Water, beverage and pharmaceutical laboratories filter many samples a day through 47 mm membranes. Filtering them one at a time ties up a technician and a pump. They need a six-place vacuum filtration manifold: a bench unit that puts one vacuum source under six filter holders. The technician must be able to start, stop and release each holder while the others keep running.

Filtrate may be acidified and is sometimes analysed, so the manifold must not add copper or zinc to it. The inside must be open to flushing and brushing. The unit is carried between bench, sink and autoclave by gloved hands.

This is a premium product: cleanliness and long service come before price, though worn parts should be cheap to replace. The maker is a laboratory equipment firm with general machining, sheet-metal, welding and finishing shops. It buys in castings, mouldings, rubber, springs, glassware and standard hardware.

| Need | Target or limit |
|---|---|
| Yearly volume | 500 |
| Filter funnels | up to 110 mm wide, at least 20 mm between them |
| Size | at most 950 long, 150 deep, 160 mm high to the holder's seat |
| Empty mass | at most 5 kg |
| Vacuum | to 0.9 bar below atmosphere |
| Flow | 600 ml/min of water at one station, losing under 3 kPa |
| Effort to work a station | at most 0.5 N m; must survive a 2 N m twist |
| Load | six full funnels, 60 N in all, acting 120 mm above their seats; 40 N pressed on any one |
| Stability | stands loaded on a 10° slope |
| Lifting | room for a gloved hand, 95 x 25 mm, at each end |
| Cleaning | water, 70% ethanol, steam at 121 °C, whole |
| Filter holder | No. 8 stopper, 41 to 33 mm over 25 mm; stem up to 15 mm across, reaching 50 mm below the seat's rim |
| Vacuum hose | 8 mm bore |

# The design

**What six funnels ask of the frame**

Funnels 110 mm wide with 20 mm between them need a pitch of at least 130 mm. I take 135 mm, which leaves 25 mm for fingers. The six stations then span 675 mm.

The full funnels weigh 60 N and act 120 mm above the rims. With rims 137 mm above the bench, that is 257 mm up. The manifold adds about 46 N at roughly 45 mm, so the whole acts about 165 mm up. On a 10° slope it leans 165 × tan 10° = 29 mm, so the feet must reach well beyond that on each side.

**One tube as vacuum line and backbone**

A single header running under all six stations carries both vacuum and load. I compare three forms:

- A 30 mm square bar, drilled through, gives flat faces for the ports. It is about a third heavier than a round tube of the same width and bore, and needs a hole nearly 800 mm deep.
- A thin tube with welded sockets is much lighter: 30 x 2 mm weighs about 1.1 kg. But six welds pull it out of straight, and their roots lie inside, where they can't be dressed.
- A heavy-wall tube takes the threads directly and has no welds.

I choose the third, in 316L, 30 mm across with an 8 mm wall and 798 mm long. The threads settle the wall. Each valve screws in with an R1/4 taper thread, whose gauge length is 6 mm. Below a 1.8 mm spot face, an 8 mm wall leaves 6.2 mm of closed thread; a 5 mm wall leaves 3.2 mm. The 14 mm bore also leaves metal for the Rp3/8 threads in the ends, which start from a 15 mm drill.

The price is mass: 553 mm² × 798 mm of steel is about 3.5 kg, which would bring the manifold to 5.35 kg against the 5 kg allowed. Only the threads need the heavy wall, so between the valves the header is turned down to 26 mm across, over five lengths of 100 mm with sloping ends. That sheds 176 mm² × 5 × 98 mm of steel, about 0.68 kg.

Strength is not in question. All 60 N at mid-span gives 60 × 768 / 4 = 11.5 N m, about 8 MPa even at a section weakened by a port and 7 MPa where the header is turned down. With the 40 N push there too, the port's section sees 14 MPa; even tripled at the hole's edge, that is far below the 170 MPa at which 316L yields.

**Plates that are both feet and handles**

Separate feet and handles would mean more joints to clean. One 12 mm plate of 6061-T6 at each end does both jobs. It is 125 mm wide, so each side of the foot reaches 62.5 mm against the 29 mm lean. Its 114 x 28 mm slot takes the gloved hand. The plate stops at 92 mm, 45 mm below the rims, so funnels can overhang it. The plates stand 768 mm apart, which leaves about 35 mm between each slot and the nearest cup's stem for curled fingers.

An M6 set screw rises from each foot into a flat sunk 1.5 mm into the header. It pushes the header against the top of the bore, and the flat stops it rolling or sliding out.

**Three states from one quarter turn**

A station must run, shut, and let air back in so that its holder lifts off. Two simple valves per station would do it with twelve valves. A three-way ball valve traps filtrate around the ball. A lapped metal plug needs grease, which gets into the filtrate. I use a taper plug with a T-shaped bore inside a PTFE sleeve that turns with it.

- Handle level: the cup opens to a side vent and the header port is covered.
- Handle at 45°: everything is shut.
- Handle upright: the cup opens to the header.

Two limits set the 3 mm ports. At 600 ml/min the water runs at 10 ml/s / 7.07 mm² = 1.4 m/s, or 1 kPa per velocity head. The passage costs about two heads, so 2 kPa. A 2 mm port would lose over 10 kPa. In the other direction, on a 12.5 mm cone, 3 mm ports leave a land of 1.9 mm at 45°; 4 mm ports would leave 0.8 mm.

**Keeping the cone tight, and finding "shut" by feel**

A fixed nut on the plug can't follow the sleeve. Over 100 °C the 1.5 mm PTFE wall grows about 0.02 mm, and on this 1:6 cone that moves the plug 0.24 mm endways. A coil spring on the plug's tail allows this and takes up wear too. Its rate is 73,000 × 1⁴ / (8 × 9.4³ × 2) = 5.5 N/mm, so 4.1 mm of squeeze gives about 22.5 N. I work the torques with 25 N.

The cone's half-angle is 4.8°, so the sleeve presses with up to 25 / sin 4.8° = 300 N. At a friction of 0.08 and 6.4 mm radius that is 0.15 N m. The washer under the spring adds about 0.05 N m, making 0.2 N m.

That washer is keyed to the tail and carries four shallow pips, which drop 0.14 mm into dimples in the body at 45°. To leave the click it must slide along the flats that drive it, and steep pips would jam it there. With 8° flanks at 6.7 mm radius and flats bearing at 2.9 mm, it locks only at a friction of 0.57. Dry PEEK on steel has 0.25 to 0.35. Flanks of 45° would lock at 0.26.

A 3 mm spring pin in the plug meets the ends of a notch in the body. A 2 N m twist puts 2000 / 7.6 = 260 N on it.

**Seats for stopper and hose**

The cup's mouth is 38 mm across and tapers like the stopper, 0.32 mm per mm. The stopper enters 15.6 mm before it touches and leaves its wide end proud for gripping. Below, a sloping floor leads to a 16 mm well, 58 mm deep from the rim, for the holder's stem.

The hose nose is smooth, 9.5 mm across and 40 mm long, so it stretches an 8 mm hose by 19%. A funnel inside the connector lets the header drain when the far end is raised.

**Materials and processes at 500 a year**

Everything the filtrate touches is 316-grade stainless steel or PTFE; brass would give up copper and zinc.

- Cups, plugs, connector and sleeves are turned: 500 to 3,000 a year needs no moulds or dies.
- Valve bodies have necks, boss and vent on three axes, which would waste much bar. They are investment cast, then machined at the threads and seat. The seat is open at both ends so that it can be bored through.
- The washer is moulded in PEEK. Its pips draw straight off the tool.
- Plates are milled, with round slot ends that suit the cutter, then anodised like the turned handle bars.
- The header is sawn, then turned at its ends and, against a travelling steady, between the valves; ports and flats are cut in one holding.
- Springs are coiled from 1 mm 301 stainless wire.
- E-clips, spring pins, set screws and the header's end plug are bought to standard sizes.

**Building it**

The bare valve bodies go into the header first, with PTFE tape, and are turned until all bosses face one way. The cups follow, with a spanner holding each body. Each plug gets its handle bar, stop pin and sleeve, then goes into its body and is closed with washer, spring and clip. Plates slide on over the header's ends and are aligned on a flat table before the screws are tightened. Connector and end plug go in last. A worn sleeve comes out by removing one clip.

**Check against the brief**

- Volume and price: the processes suit 500 a year; neither the manifold nor a spare sleeve is costed.
- Long service: not shown yet. The plug can sink just over 1 mm as its sleeve wears; how many turns that lasts is to be tested.
- Clean filtrate: no brass in its path; traces of copper and zinc are to be tested.
- Funnel spacing: met, 25 mm.
- Size: met, 852 x 125 x 137 mm against 950 x 150 x 160 mm.
- Mass: met, 4.68 kg against 5 kg, with the header turned down between the valves.
- Vacuum: walls met; even 1 mm of wall at the cup's 40 mm width would see only 0.09 × 20 / 1 = 1.8 MPa. Leakage is to be tested.
- Flow: 2 kPa worked; to be tested.
- Effort: 0.2 N m turning and an estimated 0.3 to 0.4 N m leaving the click; to be tested. The stop's 2 N m is also to be tested.
- Funnel load and tipping on the slope: met, with 29 mm of lean inside 62.5 mm. Each set screw resists 1.2 N m of rolling at 2.4 mm from its axis, so 500 N, little for M6. Sliding is to be tested: the bare plates need a friction above 0.18. The 40 N push, even on a cup's edge, bends the 13 mm valve neck with 40 × 20 = 800 N mm, about 6 MPa.
- Hand room: met, 114 x 28 mm with round ends, which leaves almost 99 mm of length at 25 mm high against 95 mm.
- Cleaning: the materials suit water, ethanol and 121 °C steam; repeated cycles are to be tested. Bleach must stay off the aluminium. A brush passes along the header once connector and end plug are out, and a 3 mm one down each valve from its cup with the handle upright.
- Stopper, stem and hose: met by size; grip and sealing are to be tested.

Other weak spots remain. Standing level, the header holds about 26 ml below its central outlet, so it must be tipped by more than 13° to drain. Even then a few drops stay behind the connector's rim and round the necks' tips in the cups. The valve necks reach 2.8 mm into the bore, leaving a brush 11.2 mm there. A cup should be sucked dry before venting, or its last drops leave by the vent.

design.py (build123d, millimetres) builds the pieces and their assembly, and ends with product, the parts list, where each made piece names the folder of its shop programs. Its other words: bodies: what moves as one, the first standing still; joins: how the copies of a body hold; joints: a tree, each at 0 in the pose drawn; holds_by: the pair that keeps a setting, or hand, or load; flexible: thin and springy; stops: copies that meet at the end of a range; followers: pushed along until they touch; springs: their two ends; order: each copy with the way it comes from, and how far; show: about six seconds of the product at work; carries: the load of its use; yearly: how many are made in a year; spec: the ratings, loads, sizes and flows of such a product.

FILE: design.py
"""Six-place stainless vacuum filtration manifold."""
import math

from build123d import *


# Layout
STATIONS = 6
PITCH = 135
SPAN = 768  # between the plates
AXIS_Z = 25  # header above the bench
VALVE_Z = 54
RIM_Z = 137
EDGE = 0.5  # usual chamfer
DRILL_POINT = 118
DRILL_SLOPE = 1 / math.tan(math.radians(DRILL_POINT / 2))

# ISO 7-1 pipe threads, taper R in parallel Rp ports, sealed with PTFE tape
PIPE_D, PIPE_GAUGE, PIPE_DRILL = 13.157, 6, 11.5  # 1/4 at the valves: diameter, its plane from the male end, core drill
END_D, END_GAUGE, END_DRILL = 16.662, 6.4, 15  # 3/8 at the header's ends
PIPE_PITCH, PIPE_TAPER = 1.337, 1 / 16
PIPE_FITTING, PIPE_CHAMFER = 3.7, 1  # male thread beyond the gauge plane, and its lead-in
PIPE_L, END_L = PIPE_GAUGE + PIPE_FITTING, END_GAUGE + PIPE_FITTING
ENGAGED = 9  # made up with a spanner, two turns past the gauge plane

# Header: one tube through both plates, open to a brush from end to end
TUBE_D = 30
TUBE_WALL = 8  # under each spot face the thread is a closed ring for more than its gauge length
TUBE_BORE = TUBE_D - 2 * TUBE_WALL
SPOT_D, SPOT_DEPTH = 14, 1.8  # flat mouth of a valve's port
END_THREAD, END_DEPTH = 12, 14.5  # threaded and drilled
JOURNAL_PLAY = 0.05  # in the plate
PROUD = 3  # beyond the plate
LOCK_DEPTH, LOCK_W = 1.5, 6.5  # sunk flat for the set screw, whose sides locate the plate
WAIST_D, WAIST_L = 26, 100  # turned down between the valves, where no thread needs the wall
PORT_Z = TUBE_D / 2 - SPOT_DEPTH

# End plate
PLATE_W, PLATE_H, PLATE_T = 125, 92, 12
PLATE_R = 8
PLATE_EDGE = 0.8
SLOT_L, SLOT_W, SLOT_Z = 114, 28, 70
HOLE_D, HOLE_X, HOLE_Z = 15, -37.5, 32.5
SCREW_D, SCREW_L, SCREW_DRILL = 6, 10, 5  # ISO 4026, up from the foot, set with thread lock
JOURNAL_L = PLATE_T + PROUD

# Hose connector: a smooth nose for vacuum hose of 8 bore
HEX_AF, HEX_L = 17, 6
SHANK_L = 15
NOSE_D, NOSE_L, NOSE_R = 9.5, 40, 1.2
NOSE_BORE = 6.5
DRAIN_D, DRAIN_L = 13, 14  # funnel that empties the header when the plugged end is raised
HEX_CORNERS = HEX_AF / math.cos(math.radians(30))
HEX_BEVEL = (HEX_CORNERS - HEX_AF) / 2 * math.tan(math.radians(30))
CONNECTOR_L = SHANK_L + HEX_L + NOSE_L

# End plug
END_PLUG_L, END_PLUG_AF, END_PLUG_SOCKET = 10, 8, 5  # DIN 906
END_PLUG_PROUD = 2  # where its taper binds

# Cup: its mouth is the seat of a No. 8 stopper
CUP_D, CUP_WALL_H, CUP_SHOULDER_H, CUP_H = 40, 25, 11, 69
STEM_D = 22
MOUTH_D = 38
STOPPER_TAPER = (41 - 33) / 25  # on the diameter
SEAT_DEPTH, FLOOR_DEPTH = 24, 34
WELL_D, WELL_DEPTH = 16, 58  # takes a filter holder's stem of up to 15 and ends at the valve's neck
RIM_R, BLEND_R = 0.4, 3
SEAT_FOOT_D = MOUTH_D - STOPPER_TAPER * SEAT_DEPTH
CUP_Z = RIM_Z - CUP_H

# Valve body: at 0 degrees the cup is vented, at 45 shut, at 90 open to the header.
# It is built about the point where its ports meet; the handle is toward -x
BODY_W, BODY_H = 17, 20  # a thin spanner takes it under the vent
BODY_R, BODY_EDGE = 2.5, 1
NECK_SINK = 10  # funnel in each neck
BOSS_D, BOSS_X = 16.5, -13
VENT_D, VENT_L, VENT_SINK = 11, 1.5, 6
PORT_D = 3
CONE_D, CONE_TAPER, SEAT_MOUTH = 12.5, 1 / 6, 14  # at the ports; bore of the boss
RECESS_D, RECESS_X = 15, 4.5  # takes washer and spring
NOTCH_X = -BODY_W / 2  # floor of the stop notch
SHUT, OPEN = 45, 90  # degrees from the vent position
NECK_UP, NECK_DOWN = CUP_Z + ENGAGED - VALVE_Z, VALVE_Z - (AXIS_Z + PORT_Z - ENGAGED)

# Valve plug: a steel cone that wedges a PTFE sleeve into the seat
HEAD_D, HEAD_X, HEAD_EDGE, HEAD_END = 13, -25, 1, -14
SLEEVE_WALL, SLEEVE_D, SLEEVE_X = 1.5, 13.8, -13.5
CONE_END = 3.6  # leaves the plug over 1 to sink as the sleeve wears
TAIL_D, TAIL_AF, TAIL_LAND = 8, 5.2, 1.2  # wide flats, on which the washer slides under torque
PIN_D, PIN_L, PIN_X, PIN_TOP = 3, 12, -11.5, 8.8  # ISO 8752 spring pin, driven home; it also keys the sleeve
PIN_WALL, PIN_SLOT, PIN_LEAD = 0.6, 0.36, 0.6
KEY_PLAY, KEY_END = 0.1, -9.5  # the sleeve's slot for the pin

# Handle bar
BAR_D, BAR_L, BAR_X, BAR_EDGE = 7, 31, -19, 0.8
BAR_SEAT, BAR_LEAD, BAR_SINK = 9, 1, 0.4
BAR_PRESS, BAR_FREE = 0.08, 0.1  # the knurled seat is tight in the head, the wings pass freely

# Spring stack on the plug's tail. The keyed washer's pips ride on the recess's floor and click into dimples at SHUT
WASHER_D, WASHER_T, WASHER_PLAY = 14.6, 1.2, 0.1
PIPS, PIP_R, PIP_TOP, PIP_H, PIP_CLEAR = 4, 6.7, 1, 0.4, 12.1  # the pips stand outside PIP_CLEAR, off the sleeve
PIP_SLOPE = math.tan(math.radians(8))  # the flank that rides on a dimple's rim, too flat to lock the washer on its key
DIMPLE_D = 3  # a drill's point
SPRING_D, SPRING_WIRE, SPRING_COILS, SPRING_FREE, SPRING_L = 10.4, 1, 2, 10.5, 6.4
CLIP_D, CLIP_T, CLIP_GAP, GROOVE_D, GROOVE_W = 11, 0.7, 4.1, 5, 0.75  # DIN 6799
CLICK = (DIMPLE_D - PIP_TOP) / 2 * PIP_SLOPE  # how far the washer drops
SPRING_X = RECESS_X + PIP_H + WASHER_T
CLIP_X = SPRING_X + SPRING_L
GROOVE_END = CLIP_X + CLIP_T
TAIL_X = GROOVE_END + TAIL_LAND

STATION_Y = [(i - (STATIONS - 1) / 2) * PITCH for i in range(STATIONS)]
PLATE_Y = [side * (SPAN + PLATE_T) / 2 for side in (-1, 1)]
END_Y = SPAN / 2 + JOURNAL_L
ON_BASE = (Align.CENTER, Align.CENTER, Align.MIN)
UNDER_TOP = (Align.CENTER, Align.CENTER, Align.MAX)


def seat_r(x):
    """Radius of the valve's seat along its axis."""
    return (CONE_D - CONE_TAPER * x) / 2


def seat_x(d):
    """Where the seat has that diameter."""
    return (CONE_D - d) / CONE_TAPER


def crest_d(d, beyond=PIPE_FITTING):
    """The 1:16 cone that a male pipe thread is cut on, so far beyond its gauge plane."""
    return d + PIPE_TAPER * beyond


def male_thread(d, gauge):
    """Outline as (radius, distance from the end). Beyond the gauge plane, where it beds into the port, the cone is drawn plain."""
    lead, length = crest_d(d, PIPE_CHAMFER - gauge) / 2, gauge + PIPE_FITTING
    return [(lead - PIPE_CHAMFER, 0), (lead, PIPE_CHAMFER), (d / 2, gauge), (d / 2, length), (crest_d(d) / 2, length)]


def make_header_tube():
    """Lies along x, with the ports up and the flats down."""
    journal_r, drilled = (TUBE_D - JOURNAL_PLAY) / 2, END_Y - END_DEPTH
    with BuildPart() as tube:
        with BuildSketch() as section:
            Polygon((0, TUBE_BORE / 2), (drilled - (END_DRILL - TUBE_BORE) / 2 * DRILL_SLOPE, TUBE_BORE / 2), (drilled, END_DRILL / 2),
                    (END_Y - END_THREAD, END_DRILL / 2), (END_Y - END_THREAD, END_D / 2), (END_Y, END_D / 2), (END_Y, journal_r),
                    (SPAN / 2, journal_r), (SPAN / 2, TUBE_D / 2), (0, TUBE_D / 2), align=None)
            chamfer(section.vertices().group_by(Axis.X)[-1], EDGE)
            waist_foot = (WAIST_L - TUBE_D + WAIST_D) / 2  # its ends slope at 45 degrees
            with Locations(*[(n * PITCH, 0) for n in range(STATIONS // 2)]):
                Polygon((-waist_foot, WAIST_D / 2), (waist_foot, WAIST_D / 2), (WAIST_L / 2, TUBE_D / 2), (-WAIST_L / 2, TUBE_D / 2),
                        align=None, mode=Mode.SUBTRACT)
            mirror(about=Plane.YZ)
        revolve(axis=Axis.X)
        with Locations(*[(x, 0, TUBE_D / 2) for x in STATION_Y]):
            CounterBoreHole(PIPE_D / 2, SPOT_D / 2, SPOT_DEPTH, TUBE_D / 2)
        with Locations(*[(x, 0, LOCK_DEPTH - TUBE_D / 2) for x in PLATE_Y]):
            Box(LOCK_W, TUBE_D, 2 * LOCK_DEPTH, align=UNDER_TOP, mode=Mode.SUBTRACT)
    return tube.part


def make_end_plate():
    """Lies flat, with the middle of its foot on the origin."""
    with BuildPart() as plate:
        with BuildSketch() as outline:
            Rectangle(PLATE_W, PLATE_H, align=(Align.CENTER, Align.MIN))
            fillet(outline.vertices().group_by(Axis.Y)[-1], PLATE_R)
            with Locations((0, SLOT_Z)):
                SlotOverall(SLOT_L, SLOT_W, mode=Mode.SUBTRACT)
            with Locations((0, AXIS_Z)):
                Circle(TUBE_D / 2, mode=Mode.SUBTRACT)
            with Locations((HOLE_X, HOLE_Z)):
                Circle(HOLE_D / 2, mode=Mode.SUBTRACT)
        extrude(amount=PLATE_T / 2, both=True)
        chamfer(plate.faces().filter_by(Axis.Z).edges(), PLATE_EDGE)
        with BuildSketch(Plane.XZ):
            Circle(SCREW_D / 2)
        extrude(amount=-AXIS_Z, mode=Mode.SUBTRACT)
    return plate.part


def make_hose_connector():
    """The threaded end is at z = 0."""
    hex_top, thread = SHANK_L + HEX_L, male_thread(END_D, END_GAUGE)
    with BuildPart() as connector:
        with BuildSketch(Plane.XZ) as section:
            Polygon((NOSE_BORE / 2, DRAIN_L), (DRAIN_D / 2, 0), *thread, (thread[-1][0], SHANK_L),
                    (HEX_CORNERS / 2, SHANK_L + HEX_BEVEL), (HEX_CORNERS / 2, hex_top - HEX_BEVEL),
                    (HEX_AF / 2, hex_top), (NOSE_D / 2, hex_top), (NOSE_D / 2, CONNECTOR_L), (NOSE_BORE / 2, CONNECTOR_L), align=None)
            fillet(section.vertices().group_by(Axis.Y)[-1].sort_by(Axis.X)[-1], NOSE_R)
        revolve()
        with BuildSketch():
            RegularPolygon(HEX_AF / 2, 6, major_radius=False)
        extrude(amount=CONNECTOR_L, mode=Mode.INTERSECT)
    return connector.part


def make_cup():
    """The foot of the stem is at z = 0."""
    wall_foot, well_foot = CUP_H - CUP_WALL_H, CUP_H - WELL_DEPTH
    well_cone = (WELL_D - PIPE_D) / 2 * DRILL_SLOPE
    with BuildPart() as cup:
        with BuildSketch(Plane.XZ) as section:
            Polygon((PIPE_D / 2, 0), (STEM_D / 2, 0), (STEM_D / 2, wall_foot - CUP_SHOULDER_H), (CUP_D / 2, wall_foot),
                    (CUP_D / 2, CUP_H), (MOUTH_D / 2, CUP_H), (SEAT_FOOT_D / 2, CUP_H - SEAT_DEPTH),
                    (WELL_D / 2, CUP_H - FLOOR_DEPTH), (WELL_D / 2, well_foot), (PIPE_D / 2, well_foot - well_cone), align=None)
            fillet(section.vertices().filter_by(lambda v: v.X > WELL_D / 2 + EDGE and 0 < v.Y < CUP_H), BLEND_R)
            fillet(section.vertices().group_by(Axis.Y)[-1], RIM_R)
            chamfer(section.vertices().group_by(Axis.Y)[0], EDGE)
        revolve()
    return cup.part


def make_valve_casting(stock=0):
    """The outside of the valve body; the foundry adds machining stock."""
    with BuildPart() as casting:
        with BuildSketch():
            RectangleRounded(BODY_W, BODY_W, BODY_R)
        extrude(amount=BODY_H / 2, both=True)
        fillet(casting.faces().filter_by(Axis.Z).edges(), BODY_EDGE)
        with Locations((0, 0, NECK_UP + stock)):
            Cylinder(crest_d(PIPE_D) / 2 + stock, NECK_UP + NECK_DOWN + 2 * stock, align=UNDER_TOP)
        with BuildSketch(Plane.YZ):
            Circle(BOSS_D / 2)
        extrude(amount=BOSS_X - stock)
        with BuildSketch(Plane.XZ):
            Circle(VENT_D / 2)
        extrude(amount=BODY_W / 2 + VENT_L)
    return casting.part


def make_valve_body():
    casting = make_valve_casting()
    with BuildPart() as body:
        add(casting)
        # taper threads and ports to the cup and the header, and the vent
        for way, neck in (1, NECK_UP), (-1, NECK_DOWN):
            with BuildSketch(Plane.XZ):
                outline = [*male_thread(PIPE_D, PIPE_GAUGE), (PIPE_D, PIPE_L), (PIPE_D, 0)]
                Polygon(*[(r, way * (neck - z)) for r, z in outline], align=None)
            revolve(mode=Mode.SUBTRACT)
            with Locations(Plane((0, 0, way * neck), z_dir=(0, 0, way))):
                CounterSinkHole(PORT_D / 2, NECK_SINK / 2, neck, 90)
        with Locations(Plane.XZ.offset(BODY_W / 2 + VENT_L)):
            CounterSinkHole(PORT_D / 2, VENT_SINK / 2, BODY_W / 2, 90)
        # seat and spring recess
        with BuildSketch():
            Polygon((BOSS_X, 0), (BODY_W / 2, 0), (BODY_W / 2, RECESS_D / 2), (RECESS_X, RECESS_D / 2), (RECESS_X, seat_r(RECESS_X)),
                    (seat_x(SEAT_MOUTH), SEAT_MOUTH / 2), (BOSS_X, SEAT_MOUTH / 2), align=None)
        revolve(axis=Axis.X, mode=Mode.SUBTRACT)
        # dimples for the click
        with Locations(Plane.YZ.offset(RECESS_X)), PolarLocations(PIP_R, PIPS, SHUT):
            Cylinder(DIMPLE_D / 2, BODY_W, align=ON_BASE, mode=Mode.SUBTRACT)
            Cone(0, DIMPLE_D / 2, DIMPLE_D / 2 * DRILL_SLOPE, align=UNDER_TOP, mode=Mode.SUBTRACT)
        # the notch's ends stop the pin a quarter turn apart
        with Locations((NOTCH_X, -PIN_D / 2, -PIN_D / 2)):
            Box(BOSS_D, BOSS_D, BOSS_D, align=(Align.MAX, Align.MIN, Align.MIN), mode=Mode.SUBTRACT)
    return body.part


def make_t_bore():
    """In the vent position: through bore level, branch up."""
    with BuildPart() as bore:
        Cylinder(PORT_D / 2, BODY_W, rotation=(90, 0, 0))
        Cylinder(PORT_D / 2, BODY_W, align=ON_BASE)
    return bore.part


def make_valve_plug():
    bore, groove = make_t_bore(), GROOVE_END - GROOVE_W
    with BuildPart() as plug:
        with BuildSketch() as section:
            Polygon((HEAD_X, 0), (TAIL_X, 0), (TAIL_X, TAIL_D / 2), (GROOVE_END, TAIL_D / 2), (GROOVE_END, GROOVE_D / 2),
                    (groove, GROOVE_D / 2), (groove, TAIL_D / 2), (CONE_END, TAIL_D / 2),
                    *[(x, seat_r(x) - SLEEVE_WALL) for x in (CONE_END, HEAD_END)], (HEAD_END, HEAD_D / 2), (HEAD_X, HEAD_D / 2), align=None)
            chamfer(section.vertices().group_by(Axis.X)[0].sort_by(Axis.Y)[-1], HEAD_EDGE)
            chamfer(section.vertices().group_by(Axis.X)[-1].sort_by(Axis.Y)[-1], EDGE)
        revolve(axis=Axis.X)
        add(bore, mode=Mode.SUBTRACT)
        # hole for the handle bar, with a lead-in
        with Locations(Plane((BAR_X, -HEAD_D / 2, 0), z_dir=(0, -1, 0))):
            CounterSinkHole(BAR_D / 2, BAR_D / 2 + BAR_SINK, HEAD_D, 90)
        # blind hole for the stop pin
        with Locations((PIN_X, 0, PIN_TOP - PIN_L)):
            Cylinder(PIN_D / 2, PIN_L, align=ON_BASE, mode=Mode.SUBTRACT)
            Cone(0, PIN_D / 2, PIN_D / 2 * DRILL_SLOPE, align=UNDER_TOP, mode=Mode.SUBTRACT)
        # flats that key the washer
        with Locations(*[(CONE_END, side * (TAIL_AF + TAIL_D) / 2) for side in (-1, 1)]):
            Box(TAIL_X, TAIL_D, TAIL_D, align=(Align.MIN, Align.CENTER, Align.CENTER), mode=Mode.SUBTRACT)
    return plug.part


def make_plug_sleeve():
    """Slides on from the plug's tail; its slot takes the stop pin."""
    bore = make_t_bore()
    with BuildPart() as sleeve:
        with BuildSketch():
            Polygon(*[(x, seat_r(x) - SLEEVE_WALL) for x in (SLEEVE_X, CONE_END)], (CONE_END, seat_r(CONE_END)),
                    (seat_x(SLEEVE_D), SLEEVE_D / 2), (SLEEVE_X, SLEEVE_D / 2), align=None)
        revolve(axis=Axis.X)
        add(bore, mode=Mode.SUBTRACT)
        with Locations((KEY_END, 0)):
            Box(SLEEVE_D, PIN_D + KEY_PLAY, SLEEVE_D, align=(Align.MAX, Align.CENTER, Align.MIN), mode=Mode.SUBTRACT)
    return sleeve.part


def make_handle_bar():
    seat, wing = (BAR_D + BAR_PRESS) / 2, (BAR_D - BAR_FREE) / 2
    with BuildPart() as bar:
        with BuildSketch(Plane.XZ) as section:
            Polygon((0, 0), (seat, 0), (seat, BAR_SEAT / 2), (wing, BAR_SEAT / 2 + BAR_LEAD), (wing, BAR_L / 2), (0, BAR_L / 2), align=None)
            chamfer(section.vertices().group_by(Axis.Y)[-1].sort_by(Axis.X)[-1], BAR_EDGE)
            mirror(about=Plane.XZ)
        revolve()
    return bar.part


def make_keyed_washer():
    """The pips stand on z = 0."""
    with BuildPart() as washer:
        with PolarLocations(PIP_R, PIPS):
            Cone(PIP_TOP / 2, PIP_TOP / 2 + PIP_H / PIP_SLOPE, PIP_H, align=ON_BASE)
        Cylinder(WASHER_D / 2, PIP_H, align=ON_BASE, mode=Mode.INTERSECT)
        Hole(PIP_CLEAR / 2)
        with Locations((0, 0, PIP_H)):
            Cylinder(WASHER_D / 2, WASHER_T, align=ON_BASE)
        with BuildSketch():
            Circle(TAIL_D / 2 + WASHER_PLAY)
            Rectangle(TAIL_AF + 2 * WASHER_PLAY, WASHER_D, mode=Mode.INTERSECT)
        extrude(amount=PIP_H + WASHER_T, mode=Mode.SUBTRACT)
    return washer.part


def make_plug_spring():
    with BuildPart() as spring:
        Cylinder(SPRING_D / 2, SPRING_L, align=ON_BASE)
        Hole(SPRING_D / 2 - SPRING_WIRE)
    return spring.part


def make_e_clip():
    """Open toward +x."""
    with BuildPart() as clip:
        with BuildSketch():
            Circle(CLIP_D / 2)
            Circle(GROOVE_D / 2, mode=Mode.SUBTRACT)
            Rectangle(CLIP_D, CLIP_GAP, align=(Align.MIN, Align.CENTER), mode=Mode.SUBTRACT)
        extrude(amount=CLIP_T)
    return clip.part


def make_stop_pin():
    with BuildPart() as pin:
        Cylinder(PIN_D / 2, PIN_L, align=UNDER_TOP)
        chamfer(pin.edges().filter_by(GeomType.CIRCLE), PIN_LEAD, PIN_WALL / 2)
        Hole(PIN_D / 2 - PIN_WALL)
        with Locations((0, -PIN_D / 2)):  # the slot lies in the line of the load
            Box(PIN_SLOT, PIN_D, PIN_L, align=UNDER_TOP, mode=Mode.SUBTRACT)
    return pin.part


def make_set_screw():
    with BuildPart() as screw:
        Cylinder(SCREW_D / 2, SCREW_L, align=UNDER_TOP)
        chamfer(screw.edges().sort_by(Axis.Z)[0], SCREW_D / 10)
        with BuildSketch():
            RegularPolygon(SCREW_D / 4, 6, major_radius=False)
        extrude(amount=-0.65 * SCREW_D, mode=Mode.SUBTRACT)
    return screw.part


def make_end_plug():
    flare = PIPE_TAPER * END_PLUG_L / 4
    with BuildPart() as plug:
        Cone(END_D / 2 - flare, END_D / 2 + flare, END_PLUG_L, align=UNDER_TOP)
        chamfer(plug.edges().filter_by(GeomType.CIRCLE), 0.6 * PIPE_PITCH)
        with BuildSketch():
            RegularPolygon(END_PLUG_AF / 2, 6, major_radius=False)
        extrude(amount=-END_PLUG_SOCKET, mode=Mode.SUBTRACT)
    return plug.part


if __name__ == "__main__":
    plate, screw = make_end_plate(), make_set_screw()
    cup, body, plug, sleeve, bar = make_cup(), make_valve_body(), make_valve_plug(), make_plug_sleeve(), make_handle_bar()
    washer, spring, clip, pin = make_keyed_washer(), make_plug_spring(), make_e_clip(), make_stop_pin()
    screw_z = AXIS_Z - TUBE_D / 2 + LOCK_DEPTH - SCREW_L
    on_tail = (90, 90, 0)
    assembly = Compound(children=[
        Location((0, 0, AXIS_Z), (0, 0, 90)) * make_header_tube(),  # Header tube-1
        *[Location((0, y, 0), (90, 0, 0)) * plate for y in PLATE_Y],  # End plate
        *[Location((0, y, screw_z), (180, 0, 0)) * screw for y in PLATE_Y],  # Set screw
        Location((0, ENGAGED - END_Y, AXIS_Z), (90, 0, 0)) * make_hose_connector(),  # Hose connector-1
        Location((0, END_Y + END_PLUG_PROUD, AXIS_Z), (-90, 0, 0)) * make_end_plug(),  # End plug-1
        *[Location((0, y, CUP_Z)) * cup for y in STATION_Y],  # Cup
        *[Location((0, y, VALVE_Z)) * body for y in STATION_Y],  # Valve body
        *[Location((0, y, VALVE_Z)) * plug for y in STATION_Y],  # Valve plug
        *[Location((0, y, VALVE_Z)) * sleeve for y in STATION_Y],  # Plug sleeve
        *[Location((BAR_X, y, VALVE_Z), (90, 0, 0)) * bar for y in STATION_Y],  # Handle bar
        *[Location((PIN_X, y, VALVE_Z + PIN_TOP)) * pin for y in STATION_Y],  # Stop pin
        *[Location((RECESS_X, y, VALVE_Z), on_tail) * washer for y in STATION_Y],  # Keyed washer
        *[Location((SPRING_X, y, VALVE_Z), on_tail) * spring for y in STATION_Y],  # Plug spring
        *[Location((CLIP_X, y, VALVE_Z), on_tail) * clip for y in STATION_Y],  # E-clip
    ])

NUMBERS = range(1, STATIONS + 1)
STEEL = "stainless steel 316"
VACUUM = 0.9
TORQUE, BREAKAWAY = 195, 1.25  # N mm that turn a valve against sleeve and pips, and the factor that starts it
CLICK_IN, CLICK_OUT, ON_STOP = 160, 285, 400  # N mm down a pip's flank, up it, and as the pin lands
CLICK_TURN = round(math.degrees((DIMPLE_D - PIP_TOP) / 2 / PIP_R))
NOSE_Y = ENGAGED - END_Y - CONNECTOR_L


def each(name):
    return [f"{name}-{n}" for n in NUMBERS]


def pipe_thread(male, d, start, end):
    return {"male": male, "d": d, "pitch": PIPE_PITCH, "from": start, "to": end}


def valve_steps(n):
    """One valve, built in its body once that is tight in the header."""
    return [{"group": f"plug {n}", "steps": [
                {"put": [f"Valve plug-{n}"]},
                {"put": [f"Handle bar-{n}"], "from": [0, -1, 0], "travel": 30},
                {"put": [f"Stop pin-{n}"], "from": [0, 0, 1], "travel": 12},
                {"put": [f"Plug sleeve-{n}"], "from": [1, 0, 0], "travel": 30}]},
            {"put": [f"@plug {n}"], "from": [-1, 0, 0], "travel": 30},
            *[{"put": [f"{name}-{n}"], "from": [1, 0, 0], "travel": 12} for name in ("Keyed washer", "Plug spring")],
            {"put": [f"E-clip-{n}"], "from": [0, -1, 0], "travel": 10}]


def turn_valve(act, start, end):
    """A quarter turn is twisted between finger and thumb (N mm); half of it is a push on the bar's end (N)."""
    way, arm = math.copysign(1, end - start), BAR_L / 2 - 3
    curve = [[start, 0]]
    if start != SHUT:
        curve += [[start + way, BREAKAWAY * TORQUE], [start + 4 * way, TORQUE], [SHUT - way * CLICK_TURN, TORQUE],
                  [SHUT - way * (CLICK_TURN - 1), CLICK_IN], [SHUT, CLICK_IN]]
    if end != SHUT:
        curve += [[SHUT + way, CLICK_OUT], [SHUT + way * (CLICK_TURN - 1), CLICK_OUT], [SHUT + way * CLICK_TURN, TORQUE],
                  [end - way, TORQUE], [end, ON_STOP]]
    pushed = SHUT in (start, end)
    if pushed:
        curve = [[angle, torque / arm] for angle, torque in curve]
    return {"act": act, "joint": "valve 1", "from": start, "to": end, "grip": "Handle bar-1",
            "at": [BAR_X, STATION_Y[0] - arm, VALVE_Z], "hold": "End plate-1",
            "by": ["Plug spring-1", ["Plug sleeve-1", "Valve body-1"], ["Keyed washer-1", "Valve body-1"]],
            "curve": curve, "source": "worked, in N on the bar's end" if pushed else "worked, in N mm"}


product = {
    "name": "Six-place vacuum filtration manifold",
    "yearly": 500,
    "pieces": {
        "Header tube": {"folder": "header_tube", "material": "stainless steel 316L", "finish": "polished stainless steel",
                        "threads": [*[pipe_thread(False, PIPE_D, [x, 0, PORT_Z], [x, 0, PORT_Z - PIPE_L]) for x in STATION_Y],
                                    *[pipe_thread(False, END_D, [s * END_Y, 0, 0], [s * (END_Y - END_THREAD), 0, 0]) for s in (-1, 1)]]},
        "End plate": {"folder": "end_plate", "material": "aluminium 6061-T6", "finish": "#1b7399 anodised aluminium"},
        "Hose connector": {"folder": "hose_connector", "material": STEEL, "finish": "polished stainless steel",
                           "threads": [pipe_thread(True, END_D, [0, 0, 0], [0, 0, END_L])]},
        "Cup": {"folder": "cup", "material": STEEL, "finish": "satin stainless steel",
                "threads": [pipe_thread(False, PIPE_D, [0, 0, 0], [0, 0, CUP_H - WELL_DEPTH])]},
        "Valve body": {"folder": "valve_body", "material": STEEL, "finish": "polished stainless steel",  # cast as CF8M
                       "threads": [pipe_thread(True, PIPE_D, [0, 0, s * z], [0, 0, s * (z - PIPE_L)]) for s, z in ((1, NECK_UP), (-1, NECK_DOWN))]},
        "Valve plug": {"folder": "valve_plug", "material": STEEL, "finish": "polished stainless steel"},
        "Plug sleeve": {"folder": "plug_sleeve", "material": "PTFE", "finish": "white plastic"},
        "Handle bar": {"folder": "handle_bar", "material": "aluminium 6061-T6", "finish": "#1b86b0 anodised aluminium"},
        "Keyed washer": {"folder": "keyed_washer", "material": "PEEK", "finish": "#b9ad98 plastic"},
        "Plug spring": {"folder": "plug_spring", "material": "stainless spring steel 301", "finish": "stainless steel"},
        "E-clip": {"bought": "DIN6799 5", "material": "stainless spring steel 301", "finish": "stainless steel", "flexible": True},
        "Stop pin": {"bought": "slotted spring pin ISO 8752 3 x 12, heavy duty, stainless", "material": "stainless spring steel 301",
                     "finish": "stainless steel", "grams": 0.4},
        "Set screw": {"bought": "ISO4026 M6x10", "material": STEEL, "finish": "stainless steel"},
        "End plug": {"bought": "taper screw plug DIN906 R3/8, stainless, hexagon socket 8", "material": STEEL, "finish": "stainless steel",
                     "grams": 14, "threads": [{**pipe_thread(True, END_D, [0, 0, 0], [0, 0, -END_PLUG_L]), "taper": "1:16"}]},
    },
    "bodies": {"frame": ["Header tube-1"],
               **{f"plug {n}": [f"{name}-{n}" for name in ("Valve plug", "Plug sleeve", "Handle bar", "Stop pin", "E-clip", "Plug spring")] for n in NUMBERS},
               **{f"washer {n}": [f"Keyed washer-{n}"] for n in NUMBERS}},
    "joins": [*[[f"{name}-{n}", f"Valve plug-{n}", "press"] for name in ("Handle bar", "Stop pin") for n in NUMBERS],  # knurled; sprung
              *[[f"E-clip-{n}", f"Valve plug-{n}", "snap"] for n in NUMBERS]],
    "joints": [*[{"name": f"valve {n}", "type": "hinge", "on": "frame", "moves": f"plug {n}", "at": [0, y, VALVE_Z], "axis": [-1, 0, 0],
                  "range": [0, OPEN], "holds_by": [f"Keyed washer-{n}", f"Valve body-{n}"]} for n, y in zip(NUMBERS, STATION_Y)],
               *[{"name": f"click {n}", "type": "slide", "on": f"plug {n}", "moves": f"washer {n}", "at": [SPRING_X, y, VALVE_Z],
                  "axis": [-1, 0, 0], "range": [0, CLICK]} for n, y in zip(NUMBERS, STATION_Y)]],
    "stops": [{"joint": f"valve {n}", "at": at, "between": [f"Stop pin-{n}", f"Valve body-{n}"]} for n in NUMBERS for at in (0, OPEN)],
    "followers": [{"joint": f"click {n}", "between": [f"Keyed washer-{n}", f"Valve body-{n}"], "toward": 1} for n in NUMBERS],
    "springs": [{"copy": f"Plug spring-{n}", "from": [f"washer {n}", [SPRING_X, y, VALVE_Z]], "to": [f"plug {n}", [CLIP_X, y, VALVE_Z]]}
                for n, y in zip(NUMBERS, STATION_Y)],
    "order": [{"put": ["Header tube-1"]},
              {"put": each("Valve body"), "from": [0, 0, 1], "travel": 20},
              {"put": each("Cup"), "from": [0, 0, 1], "travel": 20},
              *[step for n in NUMBERS for step in valve_steps(n)],
              {"put": ["End plate-1"], "from": [0, -1, 0], "travel": 20},
              {"put": ["End plate-2"], "from": [0, 1, 0], "travel": 20},
              {"put": ["Set screw-1", "Set screw-2"], "from": [0, 0, -1], "travel": 15},
              {"put": ["Hose connector-1"], "from": [0, -1, 0], "travel": 15},
              {"put": ["End plug-1"], "from": [0, 1, 0], "travel": 15}],
    "show": [{"move": {f"valve {n}": SHUT for n in NUMBERS}, "seconds": 1},
             *[{"move": {f"valve {n}": OPEN}, "seconds": 0.6} for n in NUMBERS],
             {"move": {f"valve {n}": 0 for n in NUMBERS}, "seconds": 1.4}],
    "carries": [{"on": each("Cup"), "newtons": 60}],  # six holders with full 500 ml funnels
    "spec": {
        "size": [END_Y + END_PLUG_PROUD - NOSE_Y, PLATE_W, RIM_Z],
        "grams": 4680,
        "mates": [["Cup-1", "No. 8 stopper"], ["Hose connector-1", "vacuum hose, 8 mm bore"]],
        "wetted": ["Header tube-1", "Hose connector-1", "End plug-1", *each("Cup"), *each("Valve body"), *each("Valve plug"), *each("Plug sleeve")],
        "meets": ["water", "ethanol", "autoclave"],
        "range_c": [4, 121],
        "bar": VACUUM,
        "flows": [*[{"of": "water", "bar": VACUUM, "in": [0, y, RIM_Z - 3], "out": [0, NOSE_Y + 2, AXIS_Z], "bore": 3,
                     "open": {f"valve {n}": OPEN}, "shut": {f"valve {n}": SHUT}} for n, y in zip(NUMBERS, STATION_Y)],
                  {"of": "air", "bar": VACUUM, "in": [0, STATION_Y[0] - BODY_W / 2, VALVE_Z], "out": [0, STATION_Y[0], RIM_Z - 3], "bore": 3,
                   "open": {"valve 1": 0}, "shut": {"valve 1": OPEN}}],
        "loads": [{"on": "Cup-3", "newtons": 40, "way": [0, 0, -1], "at": [0, STATION_Y[2], RIM_Z]},
                  {"joint": "valve 1", "newton_metres": 2}],  # a hand's full twist against the stop
        "acts": [
            {"act": "lift", "mate": "bench", "grip": "End plate-1", "at": [0, PLATE_Y[0], PLATE_H - 4], "hold": "End plate-2",
             "by": ["weight"], "curve": [[0, 0], [1, 46], [100, 46]], "source": "worked"},
            {"act": "hose on barb", "mate": "vacuum hose, 8 mm bore", "grip": "Hose connector-1", "at": [0, NOSE_Y, AXIS_Z], "hold": "End plate-1",
             "by": ["hose stretched over the nose"], "curve": [[0, 0], [2, 15], [25, 40]], "source": "usual values"},
            turn_valve("shut valve", 0, SHUT),
            {"act": "seat stopper", "mate": "No. 8 stopper with filter holder", "grip": "Cup-1", "at": [0, STATION_Y[0], RIM_Z], "hold": "End plate-1",
             "by": ["rubber wedged in the taper"], "curve": [[0, 0], [15.5, 0], [16.5, 12], [17.5, 30]], "source": "usual values"},
            turn_valve("open valve", SHUT, OPEN),
            turn_valve("vent station", OPEN, 0),
            {"act": "pull stopper", "mate": "No. 8 stopper with filter holder", "grip": "Cup-1", "at": [0, STATION_Y[0], RIM_Z], "hold": "Cup-1",
             "by": ["rubber wedged in the taper"], "curve": [[0, 0], [0.5, 22], [2, 3], [17.5, 3]], "source": "usual values"},
            {"act": "hose off barb", "mate": "vacuum hose, 8 mm bore", "grip": "Hose connector-1", "at": [0, NOSE_Y, AXIS_Z], "hold": "End plate-1",
             "by": ["hose stretched over the nose"], "curve": [[0, 0], [1, 50], [23, 15], [25, 0]], "source": "usual values"}],
    },
}
